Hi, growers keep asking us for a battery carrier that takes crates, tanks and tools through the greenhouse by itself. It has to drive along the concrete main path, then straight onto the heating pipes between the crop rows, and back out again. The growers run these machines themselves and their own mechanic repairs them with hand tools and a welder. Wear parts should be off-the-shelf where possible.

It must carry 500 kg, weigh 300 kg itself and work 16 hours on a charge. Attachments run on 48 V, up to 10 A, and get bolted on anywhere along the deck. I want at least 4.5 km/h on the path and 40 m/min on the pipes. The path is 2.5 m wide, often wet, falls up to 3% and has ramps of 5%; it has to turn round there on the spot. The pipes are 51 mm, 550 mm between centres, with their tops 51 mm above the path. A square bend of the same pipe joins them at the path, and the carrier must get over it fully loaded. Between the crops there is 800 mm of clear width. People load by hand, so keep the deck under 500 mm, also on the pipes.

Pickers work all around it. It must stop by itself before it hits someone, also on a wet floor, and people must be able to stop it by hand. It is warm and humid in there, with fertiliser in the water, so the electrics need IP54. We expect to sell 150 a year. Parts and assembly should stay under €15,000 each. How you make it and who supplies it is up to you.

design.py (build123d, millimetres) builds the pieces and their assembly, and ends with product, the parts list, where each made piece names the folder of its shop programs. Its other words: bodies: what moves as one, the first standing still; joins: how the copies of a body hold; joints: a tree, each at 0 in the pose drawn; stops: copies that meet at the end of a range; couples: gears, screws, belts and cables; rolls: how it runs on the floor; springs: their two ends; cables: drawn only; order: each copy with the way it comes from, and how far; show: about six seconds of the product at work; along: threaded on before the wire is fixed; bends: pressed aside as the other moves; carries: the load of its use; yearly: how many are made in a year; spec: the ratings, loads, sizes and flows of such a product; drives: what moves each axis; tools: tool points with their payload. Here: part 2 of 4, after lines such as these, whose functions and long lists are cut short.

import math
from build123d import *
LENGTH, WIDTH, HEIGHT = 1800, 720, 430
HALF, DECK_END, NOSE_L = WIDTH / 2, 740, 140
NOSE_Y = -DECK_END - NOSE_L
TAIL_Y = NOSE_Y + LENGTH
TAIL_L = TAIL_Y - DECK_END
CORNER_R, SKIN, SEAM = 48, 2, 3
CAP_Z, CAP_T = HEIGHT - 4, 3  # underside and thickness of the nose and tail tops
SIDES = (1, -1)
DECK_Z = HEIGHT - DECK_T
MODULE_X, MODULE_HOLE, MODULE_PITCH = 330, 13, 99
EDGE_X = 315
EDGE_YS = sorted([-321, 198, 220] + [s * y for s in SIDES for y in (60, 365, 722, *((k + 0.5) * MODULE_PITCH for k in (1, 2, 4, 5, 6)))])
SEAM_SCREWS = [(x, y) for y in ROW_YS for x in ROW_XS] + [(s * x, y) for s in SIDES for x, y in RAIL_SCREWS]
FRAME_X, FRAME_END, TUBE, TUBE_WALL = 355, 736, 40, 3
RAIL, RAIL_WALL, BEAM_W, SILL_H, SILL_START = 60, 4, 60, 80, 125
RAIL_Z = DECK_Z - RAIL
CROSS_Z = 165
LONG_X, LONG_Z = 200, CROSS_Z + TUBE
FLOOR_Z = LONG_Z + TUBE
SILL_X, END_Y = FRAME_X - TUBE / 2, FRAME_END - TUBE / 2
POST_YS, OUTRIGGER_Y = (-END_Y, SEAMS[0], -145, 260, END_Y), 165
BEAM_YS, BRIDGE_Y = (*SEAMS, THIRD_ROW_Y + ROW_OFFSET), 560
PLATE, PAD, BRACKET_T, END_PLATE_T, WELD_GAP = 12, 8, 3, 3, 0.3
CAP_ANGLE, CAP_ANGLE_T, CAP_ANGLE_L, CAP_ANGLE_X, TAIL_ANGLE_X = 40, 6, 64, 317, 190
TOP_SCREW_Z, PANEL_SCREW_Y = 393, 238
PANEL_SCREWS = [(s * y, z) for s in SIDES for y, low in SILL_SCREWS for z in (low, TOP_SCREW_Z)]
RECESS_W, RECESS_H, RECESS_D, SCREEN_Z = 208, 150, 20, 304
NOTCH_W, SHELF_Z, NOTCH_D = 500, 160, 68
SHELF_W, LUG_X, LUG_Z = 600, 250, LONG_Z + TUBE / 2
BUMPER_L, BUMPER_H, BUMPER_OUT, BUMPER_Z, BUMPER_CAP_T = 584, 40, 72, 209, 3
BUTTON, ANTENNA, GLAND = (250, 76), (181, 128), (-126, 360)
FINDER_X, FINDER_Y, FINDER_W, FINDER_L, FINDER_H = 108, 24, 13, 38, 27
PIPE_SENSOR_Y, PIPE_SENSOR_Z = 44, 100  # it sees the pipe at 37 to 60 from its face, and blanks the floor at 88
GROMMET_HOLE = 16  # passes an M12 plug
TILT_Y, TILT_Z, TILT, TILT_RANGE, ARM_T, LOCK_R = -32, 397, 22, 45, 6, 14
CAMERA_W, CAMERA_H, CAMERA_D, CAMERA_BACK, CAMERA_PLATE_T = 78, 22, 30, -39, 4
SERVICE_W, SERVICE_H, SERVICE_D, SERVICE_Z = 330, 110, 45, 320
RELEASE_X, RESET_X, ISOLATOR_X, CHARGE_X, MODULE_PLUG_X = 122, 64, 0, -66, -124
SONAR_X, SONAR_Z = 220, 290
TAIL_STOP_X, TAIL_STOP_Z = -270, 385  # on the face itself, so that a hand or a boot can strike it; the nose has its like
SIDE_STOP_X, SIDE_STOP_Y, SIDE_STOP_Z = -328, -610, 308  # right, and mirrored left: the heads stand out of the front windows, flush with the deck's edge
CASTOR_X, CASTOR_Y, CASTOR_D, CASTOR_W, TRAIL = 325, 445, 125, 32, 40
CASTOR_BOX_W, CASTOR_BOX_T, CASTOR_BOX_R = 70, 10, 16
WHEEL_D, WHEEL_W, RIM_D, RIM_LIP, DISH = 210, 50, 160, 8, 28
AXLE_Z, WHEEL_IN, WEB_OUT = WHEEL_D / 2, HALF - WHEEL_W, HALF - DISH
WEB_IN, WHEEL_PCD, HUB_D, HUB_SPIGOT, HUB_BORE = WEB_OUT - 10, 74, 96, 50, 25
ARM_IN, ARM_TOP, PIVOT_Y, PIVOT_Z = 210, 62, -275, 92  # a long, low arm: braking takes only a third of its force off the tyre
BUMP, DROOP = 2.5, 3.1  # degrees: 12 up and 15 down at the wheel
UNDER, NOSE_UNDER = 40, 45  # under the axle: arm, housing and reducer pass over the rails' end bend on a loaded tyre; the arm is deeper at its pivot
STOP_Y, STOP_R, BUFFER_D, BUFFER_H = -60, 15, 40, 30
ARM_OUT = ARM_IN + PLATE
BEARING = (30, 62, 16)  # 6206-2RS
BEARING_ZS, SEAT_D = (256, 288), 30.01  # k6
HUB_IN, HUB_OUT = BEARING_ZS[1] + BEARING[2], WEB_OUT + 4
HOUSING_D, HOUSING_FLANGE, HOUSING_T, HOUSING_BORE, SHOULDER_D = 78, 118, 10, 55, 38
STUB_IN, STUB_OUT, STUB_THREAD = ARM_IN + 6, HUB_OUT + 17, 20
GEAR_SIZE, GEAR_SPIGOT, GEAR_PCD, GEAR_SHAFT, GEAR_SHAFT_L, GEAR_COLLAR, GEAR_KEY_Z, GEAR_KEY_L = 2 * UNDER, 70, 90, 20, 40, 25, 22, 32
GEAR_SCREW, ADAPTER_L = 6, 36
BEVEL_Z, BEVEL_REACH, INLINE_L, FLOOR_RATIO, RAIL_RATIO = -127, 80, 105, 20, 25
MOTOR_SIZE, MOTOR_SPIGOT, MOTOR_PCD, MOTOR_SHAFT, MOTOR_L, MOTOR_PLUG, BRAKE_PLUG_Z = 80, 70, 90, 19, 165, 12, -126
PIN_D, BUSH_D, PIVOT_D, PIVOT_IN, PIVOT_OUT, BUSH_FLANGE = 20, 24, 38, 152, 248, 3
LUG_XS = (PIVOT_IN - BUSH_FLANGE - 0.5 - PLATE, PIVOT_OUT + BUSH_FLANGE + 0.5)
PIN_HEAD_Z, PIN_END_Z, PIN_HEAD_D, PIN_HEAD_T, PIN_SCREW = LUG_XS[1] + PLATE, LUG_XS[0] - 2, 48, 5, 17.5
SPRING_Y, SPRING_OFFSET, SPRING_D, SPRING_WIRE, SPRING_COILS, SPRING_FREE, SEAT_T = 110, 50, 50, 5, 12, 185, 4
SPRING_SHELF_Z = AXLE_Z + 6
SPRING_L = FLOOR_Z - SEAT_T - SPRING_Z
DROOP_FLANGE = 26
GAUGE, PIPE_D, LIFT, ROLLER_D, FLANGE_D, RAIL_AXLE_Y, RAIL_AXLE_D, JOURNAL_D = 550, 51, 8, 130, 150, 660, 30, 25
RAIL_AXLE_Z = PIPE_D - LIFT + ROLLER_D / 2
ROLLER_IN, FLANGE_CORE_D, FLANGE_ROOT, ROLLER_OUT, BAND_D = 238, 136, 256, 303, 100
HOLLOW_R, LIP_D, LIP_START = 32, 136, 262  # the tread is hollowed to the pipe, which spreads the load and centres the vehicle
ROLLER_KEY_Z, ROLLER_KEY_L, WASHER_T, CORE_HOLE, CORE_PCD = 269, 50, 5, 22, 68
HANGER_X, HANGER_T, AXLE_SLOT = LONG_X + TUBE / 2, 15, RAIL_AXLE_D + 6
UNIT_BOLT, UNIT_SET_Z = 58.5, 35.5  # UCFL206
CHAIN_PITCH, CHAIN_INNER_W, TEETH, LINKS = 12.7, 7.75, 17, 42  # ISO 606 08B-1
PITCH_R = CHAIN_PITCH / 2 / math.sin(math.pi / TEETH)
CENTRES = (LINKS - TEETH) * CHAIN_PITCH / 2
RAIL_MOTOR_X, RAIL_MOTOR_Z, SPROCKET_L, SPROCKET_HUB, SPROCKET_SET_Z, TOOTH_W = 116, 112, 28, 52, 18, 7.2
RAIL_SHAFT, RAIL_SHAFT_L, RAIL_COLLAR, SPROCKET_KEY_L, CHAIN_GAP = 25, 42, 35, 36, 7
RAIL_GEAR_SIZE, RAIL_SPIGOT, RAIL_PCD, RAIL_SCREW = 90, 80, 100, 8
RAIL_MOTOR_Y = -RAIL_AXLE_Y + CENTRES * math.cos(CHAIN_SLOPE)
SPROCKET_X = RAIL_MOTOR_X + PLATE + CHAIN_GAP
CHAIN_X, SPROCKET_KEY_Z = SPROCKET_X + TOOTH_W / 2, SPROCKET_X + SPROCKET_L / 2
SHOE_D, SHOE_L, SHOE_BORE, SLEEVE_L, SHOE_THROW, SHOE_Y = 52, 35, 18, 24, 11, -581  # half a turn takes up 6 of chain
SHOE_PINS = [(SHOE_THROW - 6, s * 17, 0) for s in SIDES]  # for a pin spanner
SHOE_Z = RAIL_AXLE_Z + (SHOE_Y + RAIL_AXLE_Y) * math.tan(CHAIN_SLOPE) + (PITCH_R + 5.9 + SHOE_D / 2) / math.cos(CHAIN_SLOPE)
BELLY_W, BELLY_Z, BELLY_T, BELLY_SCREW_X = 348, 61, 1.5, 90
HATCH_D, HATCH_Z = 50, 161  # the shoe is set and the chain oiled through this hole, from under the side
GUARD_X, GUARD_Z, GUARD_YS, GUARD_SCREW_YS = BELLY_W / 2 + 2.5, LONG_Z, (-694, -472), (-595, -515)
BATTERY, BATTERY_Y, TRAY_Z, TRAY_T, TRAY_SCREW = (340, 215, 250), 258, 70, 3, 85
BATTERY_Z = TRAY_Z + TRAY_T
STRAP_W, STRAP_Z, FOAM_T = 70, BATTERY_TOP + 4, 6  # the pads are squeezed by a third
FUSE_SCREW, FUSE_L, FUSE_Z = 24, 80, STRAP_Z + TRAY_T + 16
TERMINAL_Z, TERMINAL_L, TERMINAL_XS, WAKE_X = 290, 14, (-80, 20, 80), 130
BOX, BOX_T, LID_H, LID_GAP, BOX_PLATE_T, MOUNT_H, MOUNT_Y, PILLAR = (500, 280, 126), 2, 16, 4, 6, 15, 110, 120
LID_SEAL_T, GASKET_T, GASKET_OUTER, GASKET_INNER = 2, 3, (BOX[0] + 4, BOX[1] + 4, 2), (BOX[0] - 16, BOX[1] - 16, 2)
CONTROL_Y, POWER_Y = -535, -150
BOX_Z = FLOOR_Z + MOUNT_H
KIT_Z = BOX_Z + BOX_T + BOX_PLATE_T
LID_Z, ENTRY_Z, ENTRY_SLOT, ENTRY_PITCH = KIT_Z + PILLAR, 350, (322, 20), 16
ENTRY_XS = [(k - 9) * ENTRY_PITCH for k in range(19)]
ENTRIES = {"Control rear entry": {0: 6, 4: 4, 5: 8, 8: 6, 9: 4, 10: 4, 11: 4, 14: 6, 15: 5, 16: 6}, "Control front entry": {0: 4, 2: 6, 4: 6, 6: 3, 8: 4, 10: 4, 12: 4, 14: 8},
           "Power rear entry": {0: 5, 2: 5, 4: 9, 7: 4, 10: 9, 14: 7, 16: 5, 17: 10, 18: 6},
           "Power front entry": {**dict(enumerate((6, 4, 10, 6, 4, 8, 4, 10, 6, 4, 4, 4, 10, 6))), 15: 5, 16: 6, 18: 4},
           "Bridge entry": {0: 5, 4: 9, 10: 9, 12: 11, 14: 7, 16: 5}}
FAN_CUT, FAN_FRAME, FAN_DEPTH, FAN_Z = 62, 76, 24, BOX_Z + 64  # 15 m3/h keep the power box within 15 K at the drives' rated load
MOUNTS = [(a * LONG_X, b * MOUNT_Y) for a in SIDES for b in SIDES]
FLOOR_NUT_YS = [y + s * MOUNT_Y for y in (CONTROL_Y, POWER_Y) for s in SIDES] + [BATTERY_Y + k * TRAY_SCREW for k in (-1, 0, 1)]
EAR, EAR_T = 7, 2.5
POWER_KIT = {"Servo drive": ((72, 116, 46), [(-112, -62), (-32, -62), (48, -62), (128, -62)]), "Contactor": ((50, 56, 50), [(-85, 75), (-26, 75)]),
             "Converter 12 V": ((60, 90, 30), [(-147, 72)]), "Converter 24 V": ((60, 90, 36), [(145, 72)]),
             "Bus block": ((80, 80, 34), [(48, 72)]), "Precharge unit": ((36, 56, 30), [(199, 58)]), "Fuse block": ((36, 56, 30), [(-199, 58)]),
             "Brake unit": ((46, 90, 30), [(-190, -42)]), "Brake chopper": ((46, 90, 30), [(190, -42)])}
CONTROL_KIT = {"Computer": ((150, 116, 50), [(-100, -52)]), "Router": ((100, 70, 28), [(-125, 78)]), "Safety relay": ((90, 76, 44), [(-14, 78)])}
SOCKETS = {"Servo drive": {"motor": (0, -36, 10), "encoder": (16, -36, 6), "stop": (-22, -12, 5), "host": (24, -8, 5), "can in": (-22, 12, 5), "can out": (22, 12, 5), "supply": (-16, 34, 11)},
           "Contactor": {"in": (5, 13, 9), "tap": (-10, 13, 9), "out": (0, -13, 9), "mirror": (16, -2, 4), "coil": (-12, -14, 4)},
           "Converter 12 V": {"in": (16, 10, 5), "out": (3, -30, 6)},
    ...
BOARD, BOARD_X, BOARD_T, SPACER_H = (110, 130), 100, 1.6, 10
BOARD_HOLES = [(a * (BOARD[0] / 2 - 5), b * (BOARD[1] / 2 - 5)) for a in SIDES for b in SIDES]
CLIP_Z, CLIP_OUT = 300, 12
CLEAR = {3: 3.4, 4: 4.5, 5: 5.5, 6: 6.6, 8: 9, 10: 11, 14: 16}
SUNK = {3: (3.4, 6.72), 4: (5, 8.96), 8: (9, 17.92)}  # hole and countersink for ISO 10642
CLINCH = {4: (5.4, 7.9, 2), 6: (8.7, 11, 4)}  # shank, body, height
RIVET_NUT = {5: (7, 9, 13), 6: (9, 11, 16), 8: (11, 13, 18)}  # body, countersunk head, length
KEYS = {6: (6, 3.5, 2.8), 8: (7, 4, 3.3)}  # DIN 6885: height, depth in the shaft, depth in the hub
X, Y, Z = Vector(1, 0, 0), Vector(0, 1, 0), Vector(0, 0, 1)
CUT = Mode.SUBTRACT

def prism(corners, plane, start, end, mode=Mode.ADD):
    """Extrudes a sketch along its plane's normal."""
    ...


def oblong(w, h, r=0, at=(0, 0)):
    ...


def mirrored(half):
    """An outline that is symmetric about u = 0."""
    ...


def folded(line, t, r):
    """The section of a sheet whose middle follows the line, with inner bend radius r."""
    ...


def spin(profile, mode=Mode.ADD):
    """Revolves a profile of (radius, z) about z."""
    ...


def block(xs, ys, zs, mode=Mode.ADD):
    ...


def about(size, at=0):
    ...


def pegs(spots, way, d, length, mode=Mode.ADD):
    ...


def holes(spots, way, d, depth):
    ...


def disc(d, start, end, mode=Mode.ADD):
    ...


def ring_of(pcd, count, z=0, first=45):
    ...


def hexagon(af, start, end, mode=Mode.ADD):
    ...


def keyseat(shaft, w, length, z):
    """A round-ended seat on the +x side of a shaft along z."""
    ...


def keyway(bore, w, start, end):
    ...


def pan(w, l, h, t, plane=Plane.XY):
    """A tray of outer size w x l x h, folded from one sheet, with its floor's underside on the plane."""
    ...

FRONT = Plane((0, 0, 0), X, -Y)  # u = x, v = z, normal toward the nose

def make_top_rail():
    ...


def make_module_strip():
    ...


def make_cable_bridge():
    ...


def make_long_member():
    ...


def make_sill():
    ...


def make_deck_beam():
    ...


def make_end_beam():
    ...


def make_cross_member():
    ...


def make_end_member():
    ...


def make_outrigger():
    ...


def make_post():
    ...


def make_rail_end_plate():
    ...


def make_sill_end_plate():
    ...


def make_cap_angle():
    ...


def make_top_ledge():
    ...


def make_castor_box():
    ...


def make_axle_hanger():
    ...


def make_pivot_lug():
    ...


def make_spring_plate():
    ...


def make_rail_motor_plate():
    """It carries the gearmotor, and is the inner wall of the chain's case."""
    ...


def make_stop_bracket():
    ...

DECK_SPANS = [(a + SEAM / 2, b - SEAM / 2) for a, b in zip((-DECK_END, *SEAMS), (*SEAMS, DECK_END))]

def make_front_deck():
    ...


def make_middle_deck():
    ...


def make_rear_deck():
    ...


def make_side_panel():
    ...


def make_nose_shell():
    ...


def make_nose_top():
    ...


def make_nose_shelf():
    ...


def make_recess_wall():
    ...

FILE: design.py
# ======== Floor drives
def make_swing_arm():
    with BuildPart() as part:
        nose, tail, swing, drop, seat = PIVOT_Y - 34, SPRING_Y + 26, math.radians(BUMP), AXLE_Z - PIVOT_Z, SPRING_SHELF_Z - AXLE_Z
        prism([(nose, -NOSE_UNDER, 30), (nose, 22, 30), (STOP_Y - 2 * STOP_R, ARM_TOP, 40), (ARM_TOP, ARM_TOP, 25), (ARM_TOP + 10, seat, 6), (tail, seat), (tail, -20, 8), (55, -UNDER, 30)], Plane.YZ, 0, PLATE)
        # the buffer takes the last 4 of the travel, and this horn then stops on the frame before the tyre meets its arch
        horn = STOP_R - drop + (LONG_Z - PIVOT_Z - STOP_R - (STOP_Y - PIVOT_Y) * math.sin(swing)) / math.cos(swing)
        prism([(STOP_Y - STOP_R, 50), (STOP_Y + STOP_R, 50), (STOP_Y + STOP_R, horn, STOP_R), (STOP_Y - STOP_R, horn, STOP_R)], Plane.YZ, 0, PLATE)
        holes([(0, 0, 0)], X, GEAR_SPIGOT, PLATE)
        holes([(0, PIVOT_Y, -drop)], X, PIVOT_D + 0.3, PLATE)
        holes([(0, y, z) for y, z, _ in ring_of(GEAR_PCD, 4)], X, CLEAR[GEAR_SCREW], PLATE)
    return part.part


def make_spring_shelf():
    with BuildPart() as part:
        prism(oblong(2 * SPRING_OFFSET + 56, 56, 8), Plane.XY, 0, PAD)
        holes([(s * SPRING_OFFSET, 0, 0) for s in SIDES], Z, 18, PAD)
    return part.part


def sleeve(bore, outside, start, end, c=0.5):
    """The profile of a chamfered sleeve: its outside from start to end, then its bore back."""
    a, b = bore / 2, outside / 2
    return [(b - c, start), (b, start + c), (b, end - c), (b - c, end), (a + c, end), (a, end - c), (a, start + c), (a + c, start)]


def turned(profile):
    with BuildPart() as part:
        spin(profile)
    return part.part


PIVOT_TUBE = sleeve(BUSH_D, PIVOT_D, PIVOT_IN, PIVOT_OUT, 1)
SPACER = sleeve(BEARING[0] + 0.2, SHOULDER_D, BEARING_ZS[0] + BEARING[2], BEARING_ZS[1])
OUTER_SPACER = sleeve(HOUSING_BORE, BEARING[1] - 0.2, BEARING_ZS[0] + BEARING[2], BEARING_ZS[1])
SEAT_R = SPRING_D / 2 - SPRING_WIRE - 0.5
SPRING_SEAT = [(26, 0), (26, SEAT_T), (SEAT_R, SEAT_T), (SEAT_R, 18), (SEAT_R - 2, 20), (9.5, 20), (9.5, 0)]
PIN_R = PIN_D / 2 - 0.025
PIVOT_PIN = [(0, PIN_END_Z), (PIN_R - 1, PIN_END_Z), (PIN_R, PIN_END_Z + 1), (PIN_R, PIN_HEAD_Z), (PIN_HEAD_D / 2, PIN_HEAD_Z),
             (PIN_HEAD_D / 2, PIN_HEAD_Z + PIN_HEAD_T - 0.5), (PIN_HEAD_D / 2 - 0.5, PIN_HEAD_Z + PIN_HEAD_T), (0, PIN_HEAD_Z + PIN_HEAD_T)]
HOUSING_IN, HOUSING_GROOVE = ARM_OUT - 4, (65, HUB_IN, HUB_IN + 2.15)  # groove for DIN 472
HOUSING = [(GEAR_SPIGOT / 2 - 0.52, HOUSING_IN), (GEAR_SPIGOT / 2 - 0.02, HOUSING_IN + 0.5), (GEAR_SPIGOT / 2 - 0.02, ARM_OUT), (HOUSING_FLANGE / 2 - 1, ARM_OUT), (HOUSING_FLANGE / 2, ARM_OUT + 1),
           (HOUSING_FLANGE / 2, ARM_OUT + HOUSING_T - 1), (HOUSING_FLANGE / 2 - 1, ARM_OUT + HOUSING_T), (HOUSING_D / 2, ARM_OUT + HOUSING_T), (HOUSING_D / 2, WHEEL_IN - 1), (HOUSING_D / 2 - 1, WHEEL_IN),
           (BEARING[1] / 2 + 0.8, WHEEL_IN), (BEARING[1] / 2, WHEEL_IN - 0.8), (BEARING[1] / 2, BEARING_ZS[0]), (HOUSING_BORE / 2, BEARING_ZS[0]), (HOUSING_BORE / 2, HOUSING_IN)]
SOCKET_END, STUB_KEY_Z, STUB_KEY_L = ARM_IN + GEAR_SHAFT_L + 2, (HUB_IN + HUB_OUT) / 2 - 0.5, 25
SOCKET_RELIEF = (26.5, SOCKET_END - 5, SOCKET_END - 1)  # the slotting tool runs out into this undercut
STUB = [(SHOULDER_D / 2 - 1, STUB_IN), (SHOULDER_D / 2, STUB_IN + 1), (SHOULDER_D / 2, BEARING_ZS[0]), (SEAT_D / 2, BEARING_ZS[0]), (SEAT_D / 2, HUB_IN - 1.5), (SEAT_D / 2 - 0.5, HUB_IN - 1),
        (HUB_BORE / 2 - 0.01, HUB_IN - 1), (HUB_BORE / 2 - 0.01, HUB_OUT - 1.5), (HUB_BORE / 2 - 0.5, HUB_OUT - 1), (STUB_THREAD / 2, HUB_OUT - 1), (STUB_THREAD / 2, STUB_OUT - 1.2), (STUB_THREAD / 2 - 1.2, STUB_OUT),
        (0, STUB_OUT), (0, SOCKET_END), (GEAR_SHAFT / 2 + 0.01, SOCKET_END), (GEAR_SHAFT / 2 + 0.01, STUB_IN + 0.5), (GEAR_SHAFT / 2 + 0.51, STUB_IN)]
HUB = [(SHOULDER_D / 2 - 0.5, HUB_IN), (SHOULDER_D / 2, HUB_IN + 0.5), (SHOULDER_D / 2, WEB_IN - 10), (HUB_D / 2 - 1, WEB_IN - 10), (HUB_D / 2, WEB_IN - 9), (HUB_D / 2, WEB_IN - 1), (HUB_D / 2 - 1, WEB_IN),
       (HUB_SPIGOT / 2 - 0.03, WEB_IN), (HUB_SPIGOT / 2 - 0.03, HUB_OUT - 1), (HUB_SPIGOT / 2 - 1, HUB_OUT), (HUB_BORE / 2 + 0.5, HUB_OUT), (HUB_BORE / 2, HUB_OUT - 0.5), (HUB_BORE / 2, HUB_IN + 0.5), (HUB_BORE / 2 + 0.5, HUB_IN)]
RIM_IN = RIM_D / 2 - RIM_LIP
RIM = [(RIM_D / 2, WHEEL_IN), (RIM_D / 2, HALF), (RIM_IN + 1, HALF), (RIM_IN, HALF - 1), (RIM_IN - 3, WEB_OUT, 4), (HUB_SPIGOT / 2, WEB_OUT),
       (HUB_SPIGOT / 2, WEB_IN + 1), (HUB_SPIGOT / 2 + 1, WEB_IN), (RIM_IN - 3, WEB_IN, 4), (RIM_IN - 1, WHEEL_IN)]


def make_pivot_tube():
    return turned(PIVOT_TUBE)


def make_bearing_spacer():
    return turned(SPACER)


def make_outer_spacer():
    return turned(OUTER_SPACER)


def make_spring_seat():
    return turned(SPRING_SEAT)


def make_spring():
    with BuildPart() as part:
        disc(SPRING_D, 0, SPRING_L)
        disc(SPRING_D - 2 * SPRING_WIRE, 0, SPRING_L, CUT)
    return part.part


def make_pivot_pin():
    with BuildPart() as part:
        spin(PIVOT_PIN)
        holes([(PIN_SCREW, 0, PIN_HEAD_Z)], Z, CLEAR[6], PIN_HEAD_T)
    return part.part


def make_hub_housing():
    with BuildPart() as part:
        spin(HOUSING)
        disc(*HOUSING_GROOVE, CUT)
        block((-HOUSING_FLANGE, -UNDER), about(HOUSING_FLANGE), (ARM_OUT, ARM_OUT + HOUSING_T), CUT)
        holes(ring_of(GEAR_PCD, 4, ARM_OUT), Z, CLEAR[GEAR_SCREW], HOUSING_T)
    return part.part


def make_stub_shaft():
    with BuildPart() as part:
        spin(STUB)
        keyseat(HUB_BORE, 8, STUB_KEY_L, STUB_KEY_Z)
        disc(*SOCKET_RELIEF, CUT)
        keyway(GEAR_SHAFT, 6, STUB_IN, SOCKET_RELIEF[1])
    return part.part


def make_wheel_hub():
    with BuildPart() as part:
        spin(HUB)
        keyway(HUB_BORE, 8, HUB_IN, HUB_OUT)
        holes(ring_of(WHEEL_PCD, 5, WEB_IN, 0), -Z, 8, 10)
    return part.part


def make_rim():
    with BuildPart() as part:
        spin(RIM)
        holes(ring_of(WHEEL_PCD, 5, WEB_IN, 0), Z, CLEAR[8], WEB_OUT - WEB_IN)
    return part.part


def make_tyre():
    return turned([(RIM_D / 2, WHEEL_IN), (WHEEL_D / 2, WHEEL_IN, 10), (WHEEL_D / 2, HALF, 10), (RIM_D / 2, HALF)])


def make_bush():
    return turned([(PIN_D / 2 + 0.01, -20), (BUSH_D / 2 + 0.025, -20), (BUSH_D / 2 + 0.025, 0), (16, 0), (16, BUSH_FLANGE), (PIN_D / 2 + 0.01, BUSH_FLANGE)])


def make_buffer():
    return turned([(0, -BUFFER_H), (BUFFER_D / 2, -BUFFER_H, 1), (BUFFER_D / 2, 0), (4, 0), (4, 23), (0, 23)])


def make_bearing_inner():
    return turned(sleeve(BEARING[0], 40, 0, BEARING[2], 0.3))


def make_bearing_outer():
    return turned(sleeve(40.1, BEARING[1], 0, BEARING[2], 0.3))


# ======== Motors and reducers, with their shafts along +z from the mounting face
def motor_section(start, end):
    prism(oblong(MOTOR_SIZE, MOTOR_SIZE, 3), Plane.XY, start, end)
    for x, y, _ in ring_of(MOTOR_PCD + 14, 4):
        prism(oblong(23, 23, 6, (x, y)), Plane.XY, start, end, CUT)


def make_motor_stator():
    with BuildPart() as part:
        motor_section(-110, -10)
        prism(oblong(MOTOR_SIZE, MOTOR_SIZE, 3), Plane.XY, -10, 0)
        disc(MOTOR_SPIGOT - 0.04, 0, 3)
        spin([(0, -110), (7.55, -110), (7.55, -100), (24, -100), (24, -14), (MOTOR_SHAFT / 2 + 0.05, -14), (MOTOR_SHAFT / 2 + 0.05, 3), (0, 3)], CUT)
        holes(ring_of(MOTOR_PCD, 4), -Z, CLEAR[6], 10)
    return part.part


def make_motor_rotor():
    return turned([(0, -152), (7.5, -152), (7.5, -99.9), (23.5, -99.9), (23.5, -14.1), (MOTOR_SHAFT / 2, -14.1), (MOTOR_SHAFT / 2, 34), (MOTOR_SHAFT / 2 - 1, 35), (0, 35)])


def make_motor_brake():
    with BuildPart() as part:
        motor_section(-142, -110)
        disc(15.2, -142, -110, CUT)
        pegs([(MOTOR_SIZE / 2, 0, BRAKE_PLUG_Z)], X, 14, MOTOR_PLUG)  # the brake's own plug
    return part.part


def make_motor_encoder():
    with BuildPart() as part:
        motor_section(-MOTOR_L, -142)
        disc(36, -155, -142, CUT)
        pegs([(s * 16, 0, -MOTOR_L) for s in SIDES], -Z, 20, MOTOR_PLUG)  # power and signal plugs
    return part.part


def gear_head(size, spigot, pcd, screw, length, collar):
    """The mounting flange and the ring-gear housing, with the room for carrier and planets."""
    prism(oblong(size, size, 5), Plane.XY, -20, 0)
    disc(spigot - 0.04, 0, 4)
    disc(size - 2, -length, -20)
    spin([(0, -62), (35, -62), (35, -24), (collar / 2 + 0.05, -24), (collar / 2 + 0.05, 4), (0, 4)], CUT)
    holes(ring_of(pcd, 4), -Z, screw, 17)


def motor_adapter(face, length):
    """The flange that takes the motor, in front of the plane of the motor's face."""
    prism(oblong(MOTOR_SIZE, MOTOR_SIZE, 3), face, 0, length)
    holes([face.origin], face.z_dir, MOTOR_SPIGOT, 4)
    holes([face.origin], face.z_dir, 37, 41)
    holes([face.from_local_coords(p) for p in ring_of(MOTOR_PCD, 4)], face.z_dir, 6, 14)


ANGLE_FACE = Plane((0, -BEVEL_REACH, BEVEL_Z), Z, Y)
INLINE_FACE = Plane.XY.offset(-INLINE_L)


def make_angle_reducer_case():
    with BuildPart() as part:
        gear_head(GEAR_SIZE, GEAR_SPIGOT, GEAR_PCD, GEAR_SCREW, -BEVEL_Z - GEAR_SIZE / 2, GEAR_COLLAR)
        prism(oblong(GEAR_SIZE, GEAR_SIZE, 8), Plane.XY, *about(GEAR_SIZE, BEVEL_Z))
        motor_adapter(ANGLE_FACE, BEVEL_REACH - GEAR_SIZE / 2)
        block(about(60), about(60), about(60, BEVEL_Z), CUT)
        disc(14.1, BEVEL_Z, -60, CUT)
        holes([ANGLE_FACE.origin], Y, 14.1, BEVEL_REACH)
    return part.part


def make_inline_reducer_case():
    with BuildPart() as part:
        gear_head(RAIL_GEAR_SIZE, RAIL_SPIGOT, RAIL_PCD, RAIL_SCREW, INLINE_L - ADAPTER_L, RAIL_COLLAR)
        motor_adapter(INLINE_FACE, ADAPTER_L)
        disc(14.1, -INLINE_L, -60, CUT)
    return part.part


def reducer_output(collar, shoulder, shaft, tip):
    spin([(0, -38), (32, -38), (32, -24.1), (collar / 2, -24.1), (collar / 2, shoulder), (shaft / 2, shoulder), (shaft / 2, tip - 1), (shaft / 2 - 1, tip), (0, tip)])
    pegs(ring_of(42, 3, -38), -Z, 27, 23.9)


def make_angle_reducer_output():
    with BuildPart() as part:
        reducer_output(GEAR_COLLAR, 4, GEAR_SHAFT, GEAR_SHAFT_L)
        keyseat(GEAR_SHAFT, 6, GEAR_KEY_L, GEAR_KEY_Z)
    return part.part


def make_inline_reducer_output():
    with BuildPart() as part:
        reducer_output(RAIL_COLLAR, PLATE, RAIL_SHAFT, PLATE + RAIL_SHAFT_L)
        keyseat(RAIL_SHAFT, 8, SPROCKET_KEY_L, SPROCKET_KEY_Z - RAIL_MOTOR_X)
    return part.part


def make_reducer_sun():
    """The sun shaft of the right-angle reducer, with its bevel wheel."""
    return turned([(0, BEVEL_Z + 14), (13.5, BEVEL_Z + 14), (20, BEVEL_Z + 20.5), (20, BEVEL_Z + 29.9), (7, BEVEL_Z + 29.9), (7, -38.1), (0, -38.1)])


CLAMP_HUB = [(0, 36), (MOTOR_SHAFT / 2, 36), (MOTOR_SHAFT / 2, 6), (MOTOR_SHAFT / 2 + 1, 5), (18, 5), (18, 40.9), (7, 40.9)]


def make_angle_reducer_input():
    cone = BEVEL_REACH - 14
    return turned([*CLAMP_HUB, (7, cone - 15.9), (20, cone - 15.9), (20, cone - 6.5), (13.5, cone), (0, cone)])


def make_inline_reducer_input():
    return turned([*CLAMP_HUB, (7, INLINE_L - 38.1), (0, INLINE_L - 38.1)])


# ======== Rail gear
AXLE_END = ROLLER_OUT - 0.5
AXLE_HALF = [(RAIL_AXLE_D / 2, ROLLER_IN - 0.5), (RAIL_AXLE_D / 2 - 0.5, ROLLER_IN), (JOURNAL_D / 2 - 0.02, ROLLER_IN), (JOURNAL_D / 2 - 0.02, AXLE_END - 1), (JOURNAL_D / 2 - 1, AXLE_END)]
FLANGE_CORE = [(FLANGE_CORE_D / 2, ROLLER_IN), (FLANGE_CORE_D / 2, FLANGE_ROOT), (BAND_D / 2, FLANGE_ROOT)]
ROLLER_BORE = [(JOURNAL_D / 2 + 0.5, ROLLER_OUT), (JOURNAL_D / 2, ROLLER_OUT - 0.5), (JOURNAL_D / 2, ROLLER_IN + 0.5), (JOURNAL_D / 2 + 0.5, ROLLER_IN)]
DRIVEN_ROLLER = [*FLANGE_CORE, (BAND_D / 2, ROLLER_OUT), *ROLLER_BORE]
END_WASHER = sleeve(CLEAR[10], 44, ROLLER_OUT, ROLLER_OUT + WASHER_T)
AXLE_PROFILE, AXLE_TAP = [(0, -AXLE_END), *((r, -z) for r, z in reversed(AXLE_HALF)), *AXLE_HALF, (0, AXLE_END)], 22
SHOE_PROFILE = [(0, 0), (SHOE_D / 2, 0), (SHOE_D / 2, SHOE_L - 1), (SHOE_D / 2 - 1, SHOE_L), (0, SHOE_L)]


def make_rail_axle():
    with BuildPart() as part:
        spin(AXLE_PROFILE)
        for s in SIDES:
            keyseat(JOURNAL_D, 8, ROLLER_KEY_L, s * ROLLER_KEY_Z)
            holes([(0, 0, s * AXLE_END)], -s * Z, 10, AXLE_TAP)
        keyseat(RAIL_AXLE_D, 8, SPROCKET_KEY_L, SPROCKET_KEY_Z)
    return part.part


def make_driven_roller():
    with BuildPart() as part:
        spin(DRIVEN_ROLLER)
        holes(ring_of(CORE_PCD, 6, ROLLER_IN, 30), Z, CORE_HOLE, ROLLER_OUT - ROLLER_IN)
        keyway(JOURNAL_D, 8, ROLLER_IN, ROLLER_OUT)
    return part.part


def make_roller_tread():
    """Cured polyurethane rubber of 95 Shore A on the blasted, primed core; it covers the flange too, for grip on a wet bend."""
    with BuildPart() as part:
        spin([*reversed(FLANGE_CORE), (FLANGE_D / 2 - 1, ROLLER_IN), (FLANGE_D / 2, ROLLER_IN + 1), (FLANGE_D / 2, FLANGE_ROOT),
              (LIP_D / 2, LIP_START), (LIP_D / 2, ROLLER_OUT, 2), (BAND_D / 2, ROLLER_OUT)])
        with Locations((0, 0, GAUGE / 2)):
            Torus(ROLLER_D / 2 + HOLLOW_R, HOLLOW_R, mode=CUT)
    return part.part


def make_end_washer():
    return turned(END_WASHER)


def make_unit_housing():
    with BuildPart() as part:
        prism([(0, -92, 15), (44.5, 0, 40), (0, 92, 15), (-44.5, 0, 40)], Plane.XY, 0, 13)
        disc(78, 13, 31)
        spin([(0, 0), (25, 0), (25, 10), (31, 10), (31, 26), (25, 26), (25, 31), (0, 31)], CUT)
        holes([(0, s * UNIT_BOLT, 0) for s in SIDES], Z, CLEAR[14], 13)
    return part.part


def make_unit_insert():
    with BuildPart() as part:
        spin([(15, 2), (22, 2), (22, 10.05), (30.95, 10.05), (30.95, 25.95), (22, 25.95), (22, 40.2), (15, 40.2)])
        holes([(0, 0, UNIT_SET_Z)], X, 6, 23)
    return part.part


def sprocket(bore):
    with BuildPart() as part:
        disc(SPROCKET_HUB, TOOTH_W, SPROCKET_L)
        flanks = ((PITCH_R - 4.6, 0), (PITCH_R + 3.2, 0.42), (PITCH_R + 3.2, 0.58))  # radius and share of the pitch
        teeth = [(r * math.cos(a), r * math.sin(a)) for k in range(TEETH) for r, share in flanks for a in [(k + share) * 2 * math.pi / TEETH]]
        prism(teeth, Plane.XY, 0, TOOTH_W)
        holes(ring_of(2 * PITCH_R, TEETH, 0, 0), Z, 8.7, TOOTH_W)
        disc(bore, 0, SPROCKET_L, CUT)
        keyway(bore, 8, 0, SPROCKET_L)
        holes([(0, 0, SPROCKET_SET_Z)], Y, 6, SPROCKET_HUB / 2)
    return part.part


def make_motor_sprocket():
    return sprocket(RAIL_SHAFT)


def make_axle_sprocket():
    return sprocket(RAIL_AXLE_D)


def make_chain():
    """Side plates as two bands, with the rollers of the free strands"""
    with BuildPart() as part:
        for s in SIDES:
            for r, mode in ((PITCH_R + 5.9, Mode.ADD), (PITCH_R - 5.9, CUT)):
                prism(oblong(CENTRES + 2 * r, 2 * r, r, (CENTRES / 2, 0)), Plane.YZ, s * CHAIN_INNER_W / 2, s * (CHAIN_INNER_W / 2 + 3.5), mode)
        pegs([(-TOOTH_W / 2 - 1, CENTRES / 2 + (k - 3.5) * CHAIN_PITCH, s * PITCH_R) for k in range(8) for s in SIDES], X, 8.51, TOOTH_W + 2)
    return part.part


def make_chain_shoe():
    with BuildPart() as part:
        spin(SHOE_PROFILE)
        holes([(SHOE_THROW, 0, 0)], Z, SHOE_BORE, SHOE_L)
        holes(SHOE_PINS, Z, 6, SHOE_L)
    return part.part


def make_shoe_sleeve():
    return turned(sleeve(CLEAR[10], SHOE_BORE + 0.09, 0, SLEEVE_L, 0.3))  # its knurl is left off


def make_chain_guard():
    """The roof of the chain's case, with a tab over the axle's slot in the belly tray."""
    with BuildPart() as part:
        top, tab = GUARD_Z + BELLY_T / 2, GUARD_YS[0] + 70
        prism(folded([(RAIL_MOTOR_X - 4, top), (GUARD_X, top), (GUARD_X, RAIL_AXLE_Z + RAIL_AXLE_D / 2 + 2)], BELLY_T, BELLY_T), FRONT, -GUARD_YS[1], -GUARD_YS[0])
        block(about(4, GUARD_X), (tab, GUARD_YS[1]), (0, GUARD_Z - 12), CUT)
        holes([(RAIL_MOTOR_X + PLATE / 2, y, GUARD_Z) for y in GUARD_SCREW_YS], Z, CLEAR[5], BELLY_T)
    return part.part


def make_slot_cover():
    with BuildPart() as part:
        high = RAIL_AXLE_Z - RAIL_AXLE_D / 2 - 2 - BELLY_Z - BELLY_T
        prism(folded([(-16, BELLY_T / 2), (0, BELLY_T / 2), (0, high)], BELLY_T, BELLY_T), FRONT, *about(AXLE_SLOT + 14))
    return part.part


# the front tray's screws in end member and cross member: y and z on the tube's face, and the way that they face; all are reached from under the vehicle
BELLY_ENDS = ((-END_Y, LONG_Z, -Z), (TUBE / 2 - CASTOR_Y, CROSS_Z + TUBE / 2, Y))

def make_belly_tray():
    with BuildPart() as part:
        front, (rear, low, _) = -FRAME_END, BELLY_ENDS[1]
        a, b, floor, top = front - BELLY_T / 2, rear + BELLY_T / 2, BELLY_Z + BELLY_T / 2, LONG_Z - BELLY_T / 2
        prism(folded([(12 - END_Y, top), (a, top), (a, floor), (b, floor), (b, low + 12)], BELLY_T, BELLY_T), Plane.YZ, -BELLY_W / 2, BELLY_W / 2 - 3 * BELLY_T)
        block((RAIL_MOTOR_X - 5, BELLY_W), (front - TUBE, front + TUBE), (LONG_Z - 6, LONG_Z), CUT)
        wall = (BELLY_W - BELLY_T) / 2  # the outer wall of the chain's case
        prism(folded([(0, floor), (wall, floor), (wall, GUARD_Z - 3)], BELLY_T, BELLY_T), FRONT, 2 * BELLY_T - rear, -front - 2 * BELLY_T)
        block(about(4, wall), (rear - TUBE - 3, rear), (CROSS_Z - 3, GUARD_Z), CUT)
        prism(oblong(AXLE_SLOT, 2 * (GUARD_Z - RAIL_AXLE_Z) + AXLE_SLOT, AXLE_SLOT / 2, (-RAIL_AXLE_Y, GUARD_Z)), Plane.YZ, *about(4, wall), CUT)
        holes([(BELLY_W / 2, SHOE_Y, HATCH_Z)], -X, HATCH_D, BELLY_T)
        for y, z, way in BELLY_ENDS:
            holes([(s * BELLY_SCREW_X, y, z) for s in SIDES], way, 6.5, BELLY_T)
        holes([(s * BELLY_SCREW_X, -END_Y, BELLY_Z) for s in SIDES], Z, 16, BELLY_T)  # for the driver
        holes([(s * 80, (front + rear) / 2 + k * 110, BELLY_Z) for s in SIDES for k in SIDES], Z, 10, BELLY_T)  # drains
    return part.part


def make_hatch_plug():
    r = HATCH_D / 2
    return turned([(0, 2), (r + 2.5, 2, 1), (r + 2.5, 0), (r, 0), (r, -BELLY_T), (r + 0.7, -BELLY_T), (r - 0.5, -BELLY_T - 1.8), (r - 2.5, -BELLY_T - 1.8), (r - 2.5, 0), (0, 0)])


# ======== Battery and electrical boxes
def make_battery_tray():
    with BuildPart() as part:
        wall, floor, top, t = BATTERY[0] / 2 + 2 + TRAY_T / 2, TRAY_Z + TRAY_T / 2, FLOOR_Z + TRAY_T / 2, TRAY_T
        prism(folded(mirrored([(LONG_X + 15, top), (wall, top), (wall, floor)]), t, t), FRONT, *about(BATTERY[1] - 7))
        lip = BATTERY[1] / 2 + 2 + t / 2
        prism(folded(mirrored([(lip, TRAY_Z + 30), (lip, floor)]), t, t), Plane.YZ, *about(240))
        holes([(s * LONG_X, k * TRAY_SCREW, FLOOR_Z) for s in SIDES for k in (-1, 0, 1)], Z, 7.5, t)
    return part.part


def make_battery_strap():
    with BuildPart() as part:
        wall, foot, top = BATTERY[0] / 2 + 2 + TRAY_T / 2, FLOOR_Z + 1.5 * TRAY_T, STRAP_Z + TRAY_T / 2
        prism(folded(mirrored([(LONG_X + 15, foot), (wall, foot), (wall, top)]), TRAY_T, TRAY_T), FRONT, *about(STRAP_W))
        holes([(s * LONG_X, 0, FLOOR_Z + TRAY_T) for s in SIDES], Z, 7.5, TRAY_T)
        holes([(s * FUSE_SCREW, 0, STRAP_Z) for s in SIDES], Z, 3, TRAY_T)
    return part.part


def make_battery_pad():
    with BuildPart() as part:
        block(about(100), about(STRAP_W - 10), (-FOAM_T, 0))
    return part.part


def make_battery():
    with BuildPart() as part:
        prism(oblong(*BATTERY[:2], 8), Plane.XY, 0, BATTERY[2])
        chamfer(part.edges().group_by(Axis.Z)[0] + part.edges().group_by(Axis.Z)[-1], 3)
        pegs([(x, -BATTERY[1] / 2, TERMINAL_Z - BATTERY_Z) for x in TERMINAL_XS], -Y, 22, TERMINAL_L)  # CAN, minus, plus
        pegs([(WAKE_X, -BATTERY[1] / 2, TERMINAL_Z - BATTERY_Z)], -Y, 14, TERMINAL_L)
        pegs([(-CHARGE_X, BATTERY[1] / 2, TERMINAL_Z - BATTERY_Z)], Y, 26, TERMINAL_L)  # charging
    return part.part


def make_fuse_holder():
    with BuildPart() as part:
        prism(oblong(2 * FUSE_SCREW + 12, 24, 3), Plane.XY, 0, 5.5)
        prism(oblong(32, FUSE_L, 4), Plane.XY, 0, 28)
        holes([(s * FUSE_SCREW, 0, 0) for s in SIDES], Z, CLEAR[3], 6)
    return part.part


def make_electrical_box():
    with BuildPart() as part:
        pan(*BOX, BOX_T)
        prism(oblong(*ENTRY_SLOT, 5, (0, ENTRY_Z - BOX_Z)), FRONT, *about(BOX[1]), CUT)
        prism(oblong(FAN_CUT, FAN_CUT, 2, (0, FAN_Z - BOX_Z)), Plane.YZ, *about(BOX[0]), CUT)
        holes([(*spot, 0) for spot in MOUNTS], Z, CLEAR[6], BOX_T)
    return part.part


def filter_frame(depth):
    """A louvred frame that snaps into a box's wall, whose outside is z = 0; the filter mat is left off"""
    prism(oblong(FAN_FRAME, FAN_FRAME, 4), Plane.XY, 0, 8)
    prism(oblong(FAN_CUT - 0.2, FAN_CUT - 0.2, 2), Plane.XY, -depth, 0)
    block(about(FAN_CUT + 1), about(12), (-BOX_T - 2, -BOX_T))
    prism(oblong(FAN_CUT - 3, FAN_CUT - 3, 1), Plane.XY, -depth, 6, CUT)
    for k in range(-3, 4):
        block(about(FAN_CUT - 6), about(5, 8 * k), (6, 8), CUT)


def make_outlet_filter():
    with BuildPart() as part:
        filter_frame(8)
    return part.part


def make_filter_fan():
    """The impeller is left off"""
    with BuildPart() as part:
        filter_frame(BOX_T + FAN_DEPTH)
        block(about(FAN_CUT - 2), about(4), about(3, 1.5 - BOX_T - FAN_DEPTH))
        disc(26, -BOX_T - FAN_DEPTH, -8)
    return part.part


def make_corner_seal():
    """A bead in the corner of a box, whose outer corner is the origin."""
    box = Pos(-BOX[0] / 2, -BOX[1] / 2, 0) * make_electrical_box()
    with BuildPart() as part:
        block((-6, -0.5), (-6, -0.5), (0.5, BOX[2] - 1))
        add(box, mode=CUT)
    return part.part


def make_lid():
    with BuildPart() as part:
        pan(BOX[0] + 2 * (LID_GAP + BOX_T), BOX[1] + 2 * (LID_GAP + BOX_T), LID_H, BOX_T)
        holes([(*spot, 0) for spot in MOUNTS], Z, CLEAR[6], BOX_T)
    return part.part


def make_lid_gasket():
    with BuildPart() as part:
        prism(oblong(*GASKET_OUTER), Plane.XY, 0, GASKET_T)
        prism(oblong(*GASKET_INNER), Plane.XY, 0, GASKET_T, CUT)
    return part.part


def unit_screws(kit):
    return [(x, y + s * (size[1] / 2 + EAR)) for size, places in kit.values() for x, y in places for s in SIDES]


def mounting_plate(kit, spacers=()):
    with BuildPart() as part:
        prism(oblong(BOX[0] - 60, BOX[1] - 10, 8), Plane.XY, 0, BOX_PLATE_T)
        holes([(*spot, 0) for spot in MOUNTS], Z, CLEAR[6], BOX_PLATE_T)
        holes([(*spot, 0) for spot in unit_screws(kit)], Z, 4, BOX_PLATE_T)
        if spacers:
            holes([(BOARD_X + x, y, 0) for x, y in spacers], Z, 3, BOX_PLATE_T)
    return part.part


def make_power_plate():
    return mounting_plate(POWER_KIT)


def make_control_plate():
    return mounting_plate(CONTROL_KIT, BOARD_HOLES)


def make_unit(name):
    """A bought electrical unit with two mounting ears, and keyed sockets on its top."""
    w, l, h = {**POWER_KIT, **CONTROL_KIT}[name][0]
    with BuildPart() as part:
        prism(oblong(min(w, 40), l + 2 * EAR + 10, 3), Plane.XY, 0, EAR_T)
        prism(oblong(w, l, 22 if name == "Contactor" else 3), Plane.XY, 0, h)
        if name in ("Servo drive", "Computer", "Converter 12 V", "Converter 24 V", "Brake chopper"):  # cooling ribs
            for s in SIDES:
                for k in range(1, int(h / 6)):
                    block((s * w / 2, s * (w / 2 - 4)), about(l), about(3, 6 * k), CUT)
        for x, y, d in SOCKETS[name].values():
            block(about(d + 4, x), about(d + 4, y), (h, h + 5))
            prism([(x + a * (d / 2 + 1), y + b * (d / 2 + 1)) for a, b in ((1, 0.6), (0.6, 1), (-1, 1), (-1, -1), (1, -1))], Plane.XY, h, h + 5, CUT)
        holes([(0, s * (l / 2 + EAR), 0) for s in SIDES], Z, CLEAR[4], EAR_T)
    return part.part


def make_controller_board():
    with BuildPart() as part:
        prism(oblong(*BOARD), Plane.XY, 0, BOARD_T)
        holes([(*spot, 0) for spot in BOARD_HOLES], Z, 3.2, BOARD_T)
    return part.part


def make_entry_strip(name):
    """It is slit to each membrane, so that a plugged lead is laid in from the side; the slits close in the slot and are left off"""
    with BuildPart() as part:
        prism(oblong(*ENTRY_SLOT, 5), Plane.XY, -BOX_T, 0)
        prism(oblong(ENTRY_SLOT[0] + 6, ENTRY_SLOT[1] + 6, 8), Plane.XY, 0, 3)
        prism(oblong(ENTRY_SLOT[0] + 1.6, ENTRY_SLOT[1] + 1.6, 5.8), Plane.XY, -BOX_T - 2, -BOX_T)
        holes([(x, 0, 3) for x in ENTRY_XS], -Z, 13, 3)
        for k, d in ENTRIES[name].items():
            holes([(ENTRY_XS[k], 0, 0)], -Z, d, BOX_T + 2)
    return part.part


def make_rubber_mount():
    return turned([(0, -18), (3, -18), (3, 0), (12.5, 0), (12.5, MOUNT_H), (3, MOUNT_H), (3, MOUNT_H + 18), (0, MOUNT_H + 18)])


def make_pillar():
    with BuildPart() as part:
        hexagon(10, 0, PILLAR)
        disc(6, 0, 14, CUT)
        disc(6, PILLAR - 14, PILLAR, CUT)
    return part.part


def make_board_spacer():
    with BuildPart() as part:
        hexagon(5.5, 0, SPACER_H)
        disc(3, -5, 0)
        disc(3, SPACER_H - 6, SPACER_H, CUT)
    return part.part


def make_cable_holder():
    with BuildPart() as part:
        prism(oblong(36, 2 * CLIP_OUT, 5, (0, CLIP_OUT)), FRONT, *about(10))
        prism(oblong(28, 16, 4, (0, CLIP_OUT)), FRONT, *about(10), CUT)
        disc(5, -14, 0)
    return part.part


# ======== Fasteners
def shank(d, length, top=0):
    return [(0, -length), (d / 2 - min(0.12 * d, 0.6), -length), (d / 2, min(0.12 * d, 0.6) - length), (d / 2, top)]


def cap_screw(d, length):
    head, key = {3: (5.5, 2.5), 4: (7, 3), 5: (8.5, 4), 6: (10, 5), 8: (13, 6), 10: (16, 8)}[d]
    with BuildPart() as part:
        spin([*shank(d, length), (head / 2, 0), (head / 2, 0.9 * d), (0.45 * head, d), (0, d)])
        hexagon(key, 0.45 * d, d, CUT)
    return part.part


def button_screw(d, length):
    head, key = {3: (5.7, 2), 4: (7.6, 2.5), 5: (9.5, 3), 6: (10.5, 4)}[d]
    with BuildPart() as part:
        spin([*shank(d, length), (head / 2, 0), (head / 2, 0.08 * d), (0.38 * head, 0.5 * d, 0.6 * d), (0.2 * head, 0.55 * d), (0, 0.55 * d)])
        hexagon(key, 0.2 * d, d, CUT)
    return part.part


def sunk_screw(d, length):
    head = SUNK[d][1]
    with BuildPart() as part:
        spin([*shank(d, length, (d - head) / 2), (head / 2, 0), (0, 0)])
        hexagon({3: 2, 4: 2.5, 8: 5}[d], -0.44 * d, 0, CUT)
    return part.part


def wafer_screw(d, length):
    with BuildPart() as part:
        spin([*shank(d, length), (8, 0), (8, 1.2), (7, 2), (0, 2)])
        hexagon(4, -2, 2, CUT)
    return part.part


def hex_bolt(d, length):
    af, high = {8: (13, 5.3), 12: (18, 7.5), 14: (21, 8.8)}[d]
    with BuildPart() as part:
        spin([*shank(d, length), (0, 0)])
        hexagon(af, 0, high)
    return part.part


def set_screw(d, length):
    with BuildPart() as part:
        spin([*shank(d, length), (0, 0)])
        hexagon(d / 2, -0.39 * d, 0, CUT)
    return part.part


def nut(d, af, high, collar=0):
    with BuildPart() as part:
        hexagon(af, 0, high)
        if collar:
            disc(0.94 * af, high, high + collar)
        disc(d, 0, high + collar, CUT)
    return part.part


def make_droop_nut():
    with BuildPart() as part:
        add(nut(12, 18, 12, 4))
        spin([(6, 0), (DROOP_FLANGE / 2, 0), (DROOP_FLANGE / 2, 1.8), (8.5, 3.5), (6, 3.5)])
    return part.part


def make_hub_nut():
    """A slotted bearing lock nut with a nylon ring, GUK 20 x 1."""
    with BuildPart() as part:
        spin([(STUB_THREAD / 2, 0), (15, 0), (16, 1), (16, 6.6), (13.5, 6.6), (13.5, 9.6, 1), (STUB_THREAD / 2, 9.6)])
        with PolarLocations(16, 4):
            Box(5, 5, 20, mode=CUT)
    return part.part


def washer(bore, outside, t):
    return turned([(bore / 2, 0), (outside / 2, 0), (outside / 2, t), (bore / 2, t)])


def circlip(bore, outside, t):
    with BuildPart() as part:
        add(washer(bore, outside, t))
        block((0, outside), about(0.12 * outside), (0, t), CUT)
    return part.part


def clinch_nut(d):
    neck, body, high = CLINCH[d]
    return turned([(d / 2, -0.9), (neck / 2, -0.9), (neck / 2, 0), (body / 2, 0), (body / 2, high), (d / 2, high)])


def rivet_nut(d):
    """Drawn without the bulge that setting raises behind the wall"""
    body, head, length = RIVET_NUT[d]
    return turned([(d / 2, 0), (head / 2, 0), (body / 2, (body - head) / 2), (body / 2, -length), (d / 2, -length)])


def key(w, length):
    """A parallel key along z; its underside is at x = 0."""
    with BuildPart() as part:
        prism(oblong(w, length, w / 2), Plane.YZ, 0, KEYS[w][0])
    return part.part


def make_grommet():
    r = GROMMET_HOLE / 2
    return turned([(2.8, 1.5), (r + 2, 1.5, 1), (r + 2, 0), (r, 0), (r, -SKIN), (r + 0.6, -SKIN), (r - 0.4, -SKIN - 3), (2.8, -SKIN - 3)])


def make_gland():
    """The camera's plug passes its bore from inside, and a slit insert then seals the lead."""
    with BuildPart() as part:
        spin([(5, -8), (8, -8), (8, 0), (7.6, 0), (7.6, 5.5), (10.6, 5.5), (10.6, 25, 5), (5, 25)])
        hexagon(19, 0, 3.5)
        disc(10, -8, 25, CUT)
    return part.part


# ======== Places
def at(point, way=Z):
    """A place whose z axis points the given way."""
    return Plane(point, z_dir=way).location


def axle(side, y=0, z=AXLE_Z):
    """A place on an axle, with its z axis pointing outward from the middle of the vehicle and its x axis up."""
    return Plane((0, y, z), Z, side * X).location


def end_for_end(s, x, y, z):
    """A point or a move of the front rail drive (s = 1), or its like at the rear one (s = -1)."""
    return Vector(s * x, s * y, z)


def seated(shaft, w, z):
    return Pos(shaft / 2 - KEYS[w][1], 0, z)


NOSE, TAIL = Pos(0, NOSE_Y, 0), Pos(0, TAIL_Y, 0) * Rot(0, 0, 180)
CAPS = ((NOSE, NOSE_L), (TAIL, TAIL_L))
FACING = Rot(90, 0, 0)  # z out through the end face
SCREEN = NOSE * Pos(0, RECESS_D, SCREEN_Z) * FACING
SERVICE = TAIL * Pos(0, SERVICE_D, SERVICE_Z) * FACING
BUMPER, REAR_BUMPER = BUMPERS = [cap * Pos(0, 0, BUMPER_Z) for cap, _ in CAPS]
FOOT = NOSE * Pos(0, 0, TILT_Z)
CAMERA_ARM = FOOT * Pos(0, TILT_Y, 0) * Rot(TILT, 0, 0)
CAMERA = CAMERA_ARM * Pos(0, CAMERA_BACK - CAMERA_PLATE_T, CAMERA_H / 2)
TOP_Z = CAP_Z + CAP_T
FINDER_BRACKETS = [NOSE * Pos(s * (FINDER_X - FINDER_W / 2), FINDER_Y, SHELF_Z) * Rot(0, 0, 90 - 90 * s) for s in SIDES]
PIPE_SENSORS = [NOSE * at((s * GAUGE / 2, PIPE_SENSOR_Y, PIPE_SENSOR_Z), -Z) for s in SIDES]
SONARS = [TAIL * at((s * SONAR_X, 0, SONAR_Z), -Y) for s in SIDES]
POWER_BUTTON, SIDE_STOP = NOSE * Pos(*BUTTON, TOP_Z), at((SIDE_STOP_X, SIDE_STOP_Y, SIDE_STOP_Z), -X)
TAIL_STOP = TAIL * at((TAIL_STOP_X, 0, TAIL_STOP_Z), -Y)
NOSE_STOP, LEFT_STOP = NOSE * at((TAIL_STOP_X, 0, TAIL_STOP_Z), -Y), at((-SIDE_STOP_X, SIDE_STOP_Y, SIDE_STOP_Z), X)
CORNERS = [(s, e) for e in (-1, 1) for s in SIDES]  # front left, front right, rear left, rear right
CASTORS = [Pos(s * CASTOR_X, e * CASTOR_Y, 0) for s, e in CORNERS]
WHEELS = [axle(s) for s in SIDES]
PIVOTS = [axle(s, PIVOT_Y, PIVOT_Z) for s in SIDES]
RAIL_AXLES = [axle(s, e * RAIL_AXLE_Y, RAIL_AXLE_Z) for s, e in CORNERS]
UNITS = [place * Pos(0, 0, HANGER_X) * Rot(180, 0, 0) * Rot(0, 0, 180) for place in RAIL_AXLES]
RAIL_ENDS = [Rot(0, 0, 0), Rot(0, 0, 180)]  # front, rear
RAIL_REDUCERS = [end * axle(1, RAIL_MOTOR_Y, RAIL_MOTOR_Z) * Pos(0, 0, RAIL_MOTOR_X) for end in RAIL_ENDS]
REDUCERS = [Plane((s * ARM_IN, 0, AXLE_Z), s * -Z, s * X).location for s in SIDES]
OUTPUTS = [place * Pos(0, 0, ARM_IN) for place in WHEELS]
MOTORS = [place * ANGLE_FACE.location for place in REDUCERS] + [place * INLINE_FACE.location for place in RAIL_REDUCERS]
# each sprocket's shaft and its diameter: reducer and axle at the front, then at the rear
CHAIN_SHAFTS = [(end * axle(1, y, z), d) for end in RAIL_ENDS for y, z, d in ((RAIL_MOTOR_Y, RAIL_MOTOR_Z, RAIL_SHAFT), (-RAIL_AXLE_Y, RAIL_AXLE_Z, RAIL_AXLE_D))]
SPROCKETS = [place * Pos(0, 0, SPROCKET_X) for place, _ in CHAIN_SHAFTS]
SHOES = [end * Plane((RAIL_MOTOR_X + PLATE, SHOE_Y, SHOE_Z), -Z, X).location for end in RAIL_ENDS]
BELLY_MEMBERS = (("End member-1", "Cross member-1"), ("End member-2", "Cross member-3"))
BELLY_NUTS = [(member, end_for_end(e, s * BELLY_SCREW_X, y, z), end_for_end(e, *way))
              for e, members in zip(SIDES, BELLY_MEMBERS) for member, (y, z, way) in zip(members, BELLY_ENDS) for s in SIDES]
BOXES = [Pos(0, y, 0) for y in (CONTROL_Y, POWER_Y)]
KIT = {name: [box * Pos(*spot, KIT_Z) for spot in spots] for box, kit in zip(BOXES, (CONTROL_KIT, POWER_KIT)) for name, (_, spots) in kit.items()}
BOARD_PLACE = BOXES[0] * Pos(BOARD_X, 0, KIT_Z + SPACER_H)
HOLDER_X = FRAME_X - TUBE - CLIP_OUT
HOLDERS = [(f"Post-{k}", (s * (FRAME_X - TUBE), y, CLIP_Z), -s * X) for s, first in zip(SIDES, (2, 7)) for k, y in enumerate(POST_YS[1:4], first)]
FANS, OUTLETS = ([box * Plane((s * BOX[0] / 2, 0, FAN_Z), Y, s * X).location for box in BOXES] for s in SIDES)
CORNER_SEALS = [Pos(a * BOX[0] / 2, b * BOX[1] / 2, BOX_Z) * Rot(0, 0, 90 * k) for k, (a, b) in enumerate(((1, 1), (-1, 1), (-1, -1), (1, -1)))]
ENTRY_PLACES = [box * Plane((0, s * BOX[1] / 2, ENTRY_Z), X, s * Y).location for box in BOXES for s in SIDES] + [Plane((0, BRIDGE_Y, ENTRY_Z), X, Y).location]
# each rivet nut: the tube that it is set in, its place, and the way that it faces
RIVET_NUTS = {5: [(f"Top rail-{k}" if z == TOP_SCREW_Z else f"Sill-{k + 2 * (y > 0)}", (s * FRAME_X, y, z), s * X) for k, s in enumerate(SIDES, 1) for y, z in PANEL_SCREWS]
              + BELLY_NUTS + HOLDERS,
              6: [(f"Long member-{k}", (s * LONG_X, y, FLOOR_Z), Z) for k, s in enumerate(SIDES, 1) for y in FLOOR_NUT_YS],
              8: [(f"Long member-{k}", (s * LONG_X, 0, LONG_Z), -Z) for k, s in enumerate(SIDES, 1)]}

if __name__ == "__main__":
    top_rail, long_member, sill, deck_beam, end_beam = make_top_rail(), make_long_member(), make_sill(), make_deck_beam(), make_end_beam()
    cross_member, end_member, outrigger, post, cap_angle = make_cross_member(), make_end_member(), make_outrigger(), make_post(), make_cap_angle()
    copies = lambda piece, places: [place * piece for place in places]
    turn = lambda s: Rot(0, 0, 90 - 90 * s)
    assembly = Compound(children=[
        *copies(top_rail, [Pos(s * (FRAME_X - RAIL / 2), 0, RAIL_Z + RAIL / 2) * turn(s) for s in SIDES]),  # Top rail
        *copies(long_member, [Pos(s * LONG_X, 0, LONG_Z + TUBE / 2) for s in SIDES]),  # Long member
        *copies(sill, [Pos(s * SILL_X, 0, CROSS_Z + SILL_H / 2) * turn(-e) for s, e in CORNERS]),  # Sill
        *copies(deck_beam, [Pos(0, y, DECK_Z - TUBE / 2) for y in BEAM_YS]),  # Deck beam
        *copies(end_beam, [Pos(0, e * END_Y, DECK_Z - TUBE / 2) for e in (-1, 1)]),  # End beam
        *copies(cross_member, [Pos(0, y, CROSS_Z + TUBE / 2) * turn(s) for y, s in ((-CASTOR_Y, 1), (PIVOT_Y, 1), (CASTOR_Y, -1))]),  # Cross member
        *copies(end_member, [Pos(0, e * END_Y, LUG_Z) * turn(-e) for e in (-1, 1)]),  # End member
        *copies(outrigger, [Pos(s * (SILL_X + LONG_X) / 2, OUTRIGGER_Y, LUG_Z) for s in SIDES]),  # Outrigger
        *copies(post, [Pos(s * SILL_X, y, FLOOR_Z) * turn(-s) for s in SIDES for y in POST_YS]),  # Post
        *copies(cap_angle, [Pos(s * CAP_ANGLE_X, -FRAME_END, CAP_Z) for s in SIDES] + [Plane((s * TAIL_ANGLE_X, FRAME_END, CAP_Z), X, -Y).location for s in SIDES]),  # Cap angle
        *copies(make_top_ledge(), [Pos(0, e * FRAME_END, CAP_Z) * turn(-e) for e in (-1, 1)]),  # Top ledge
        *copies(make_rail_end_plate(), [Pos(s * (FRAME_X - RAIL / 2), e * (FRAME_END - END_PLATE_T / 2), RAIL_Z + RAIL / 2) for s, e in CORNERS]),  # Rail end plate
        *copies(make_sill_end_plate(), [Pos(s * SILL_X, e * y, CROSS_Z + SILL_H / 2) for y in (FRAME_END - END_PLATE_T / 2, SILL_START + END_PLATE_T / 2) for s, e in CORNERS]),  # Sill end plate
        *copies(make_castor_box(), [Pos(s * (FRAME_X - CASTOR_BOX_W / 2), e * CASTOR_Y, 0) * turn(s) for s, e in CORNERS]),  # Castor box
        *copies(make_axle_hanger(), [Pos(s * HANGER_X, e * RAIL_AXLE_Y, RAIL_AXLE_Z) * turn(s) for s, e in CORNERS]),  # Axle hanger
        *copies(make_pivot_lug(), [Pos(s * x, PIVOT_Y, PIVOT_Z) * turn(s) for s in SIDES for x in LUG_XS]),  # Pivot lug
        *copies(make_spring_plate(), [Pos(s * LONG_X, SPRING_Y, FLOOR_Z) for s in SIDES]),  # Spring plate
        *copies(make_rail_motor_plate(), [end * Pos(RAIL_MOTOR_X, RAIL_MOTOR_Y, RAIL_MOTOR_Z) for end in RAIL_ENDS]),  # Rail motor plate
        *copies(make_stop_bracket(), [Pos(s * SIDE_STOP_X, SIDE_STOP_Y, 0) * turn(s) for s in SIDES]),  # Stop bracket
        *copies(make_module_strip(), [Pos(s * MODULE_X, 0, DECK_Z - RAIL_WALL) for s in SIDES]),  # Module strip
        Pos(0, BRIDGE_Y, 0) * make_cable_bridge(),  # Cable bridge-1
        *copies(rivet_nut(5), [at(spot, way) for _, spot, way in RIVET_NUTS[5]]),  # Rivet nut M5
        *copies(rivet_nut(6), [at(spot, way) for _, spot, way in RIVET_NUTS[6]]),  # Rivet nut M6
        *copies(rivet_nut(8), [at(spot, way) for _, spot, way in RIVET_NUTS[8]]),  # Rivet nut M8
        # deck and sides
        Pos(0, sum(DECK_SPANS[0]) / 2, HEIGHT) * make_front_deck(),  # Front deck-1
        Pos(0, sum(DECK_SPANS[1]) / 2, HEIGHT) * make_middle_deck(),  # Middle deck-1
        Pos(0, sum(DECK_SPANS[2]) / 2, HEIGHT) * make_rear_deck(),  # Rear deck-1
        *copies(sunk_screw(4, 10), [Pos(s * EDGE_X, y, HEIGHT) for s in SIDES for y in EDGE_YS]),  # Deck screw
        *copies(sunk_screw(3, 8), [Pos(x, y, HEIGHT) for x, y in SEAM_SCREWS]),  # Seam screw
        *copies(make_side_panel(), [Pos(x, 0, 0) for x in (FRAME_X, -FRAME_X - SKIN)]),  # Side panel
        *copies(button_screw(5, 16), [at((s * (FRAME_X + SKIN), y, z), s * X) for s in SIDES for y, z in PANEL_SCREWS]),  # Panel screw
        # nose and tail
        NOSE * make_nose_shell(),  # Nose shell-1
        NOSE * Pos(0, 0, CAP_Z) * make_nose_top(),  # Nose top-1
        NOSE * Pos(0, 0, SHELF_Z) * make_nose_shelf(),  # Nose shelf-1
        NOSE * make_recess_wall(),  # Recess wall-1
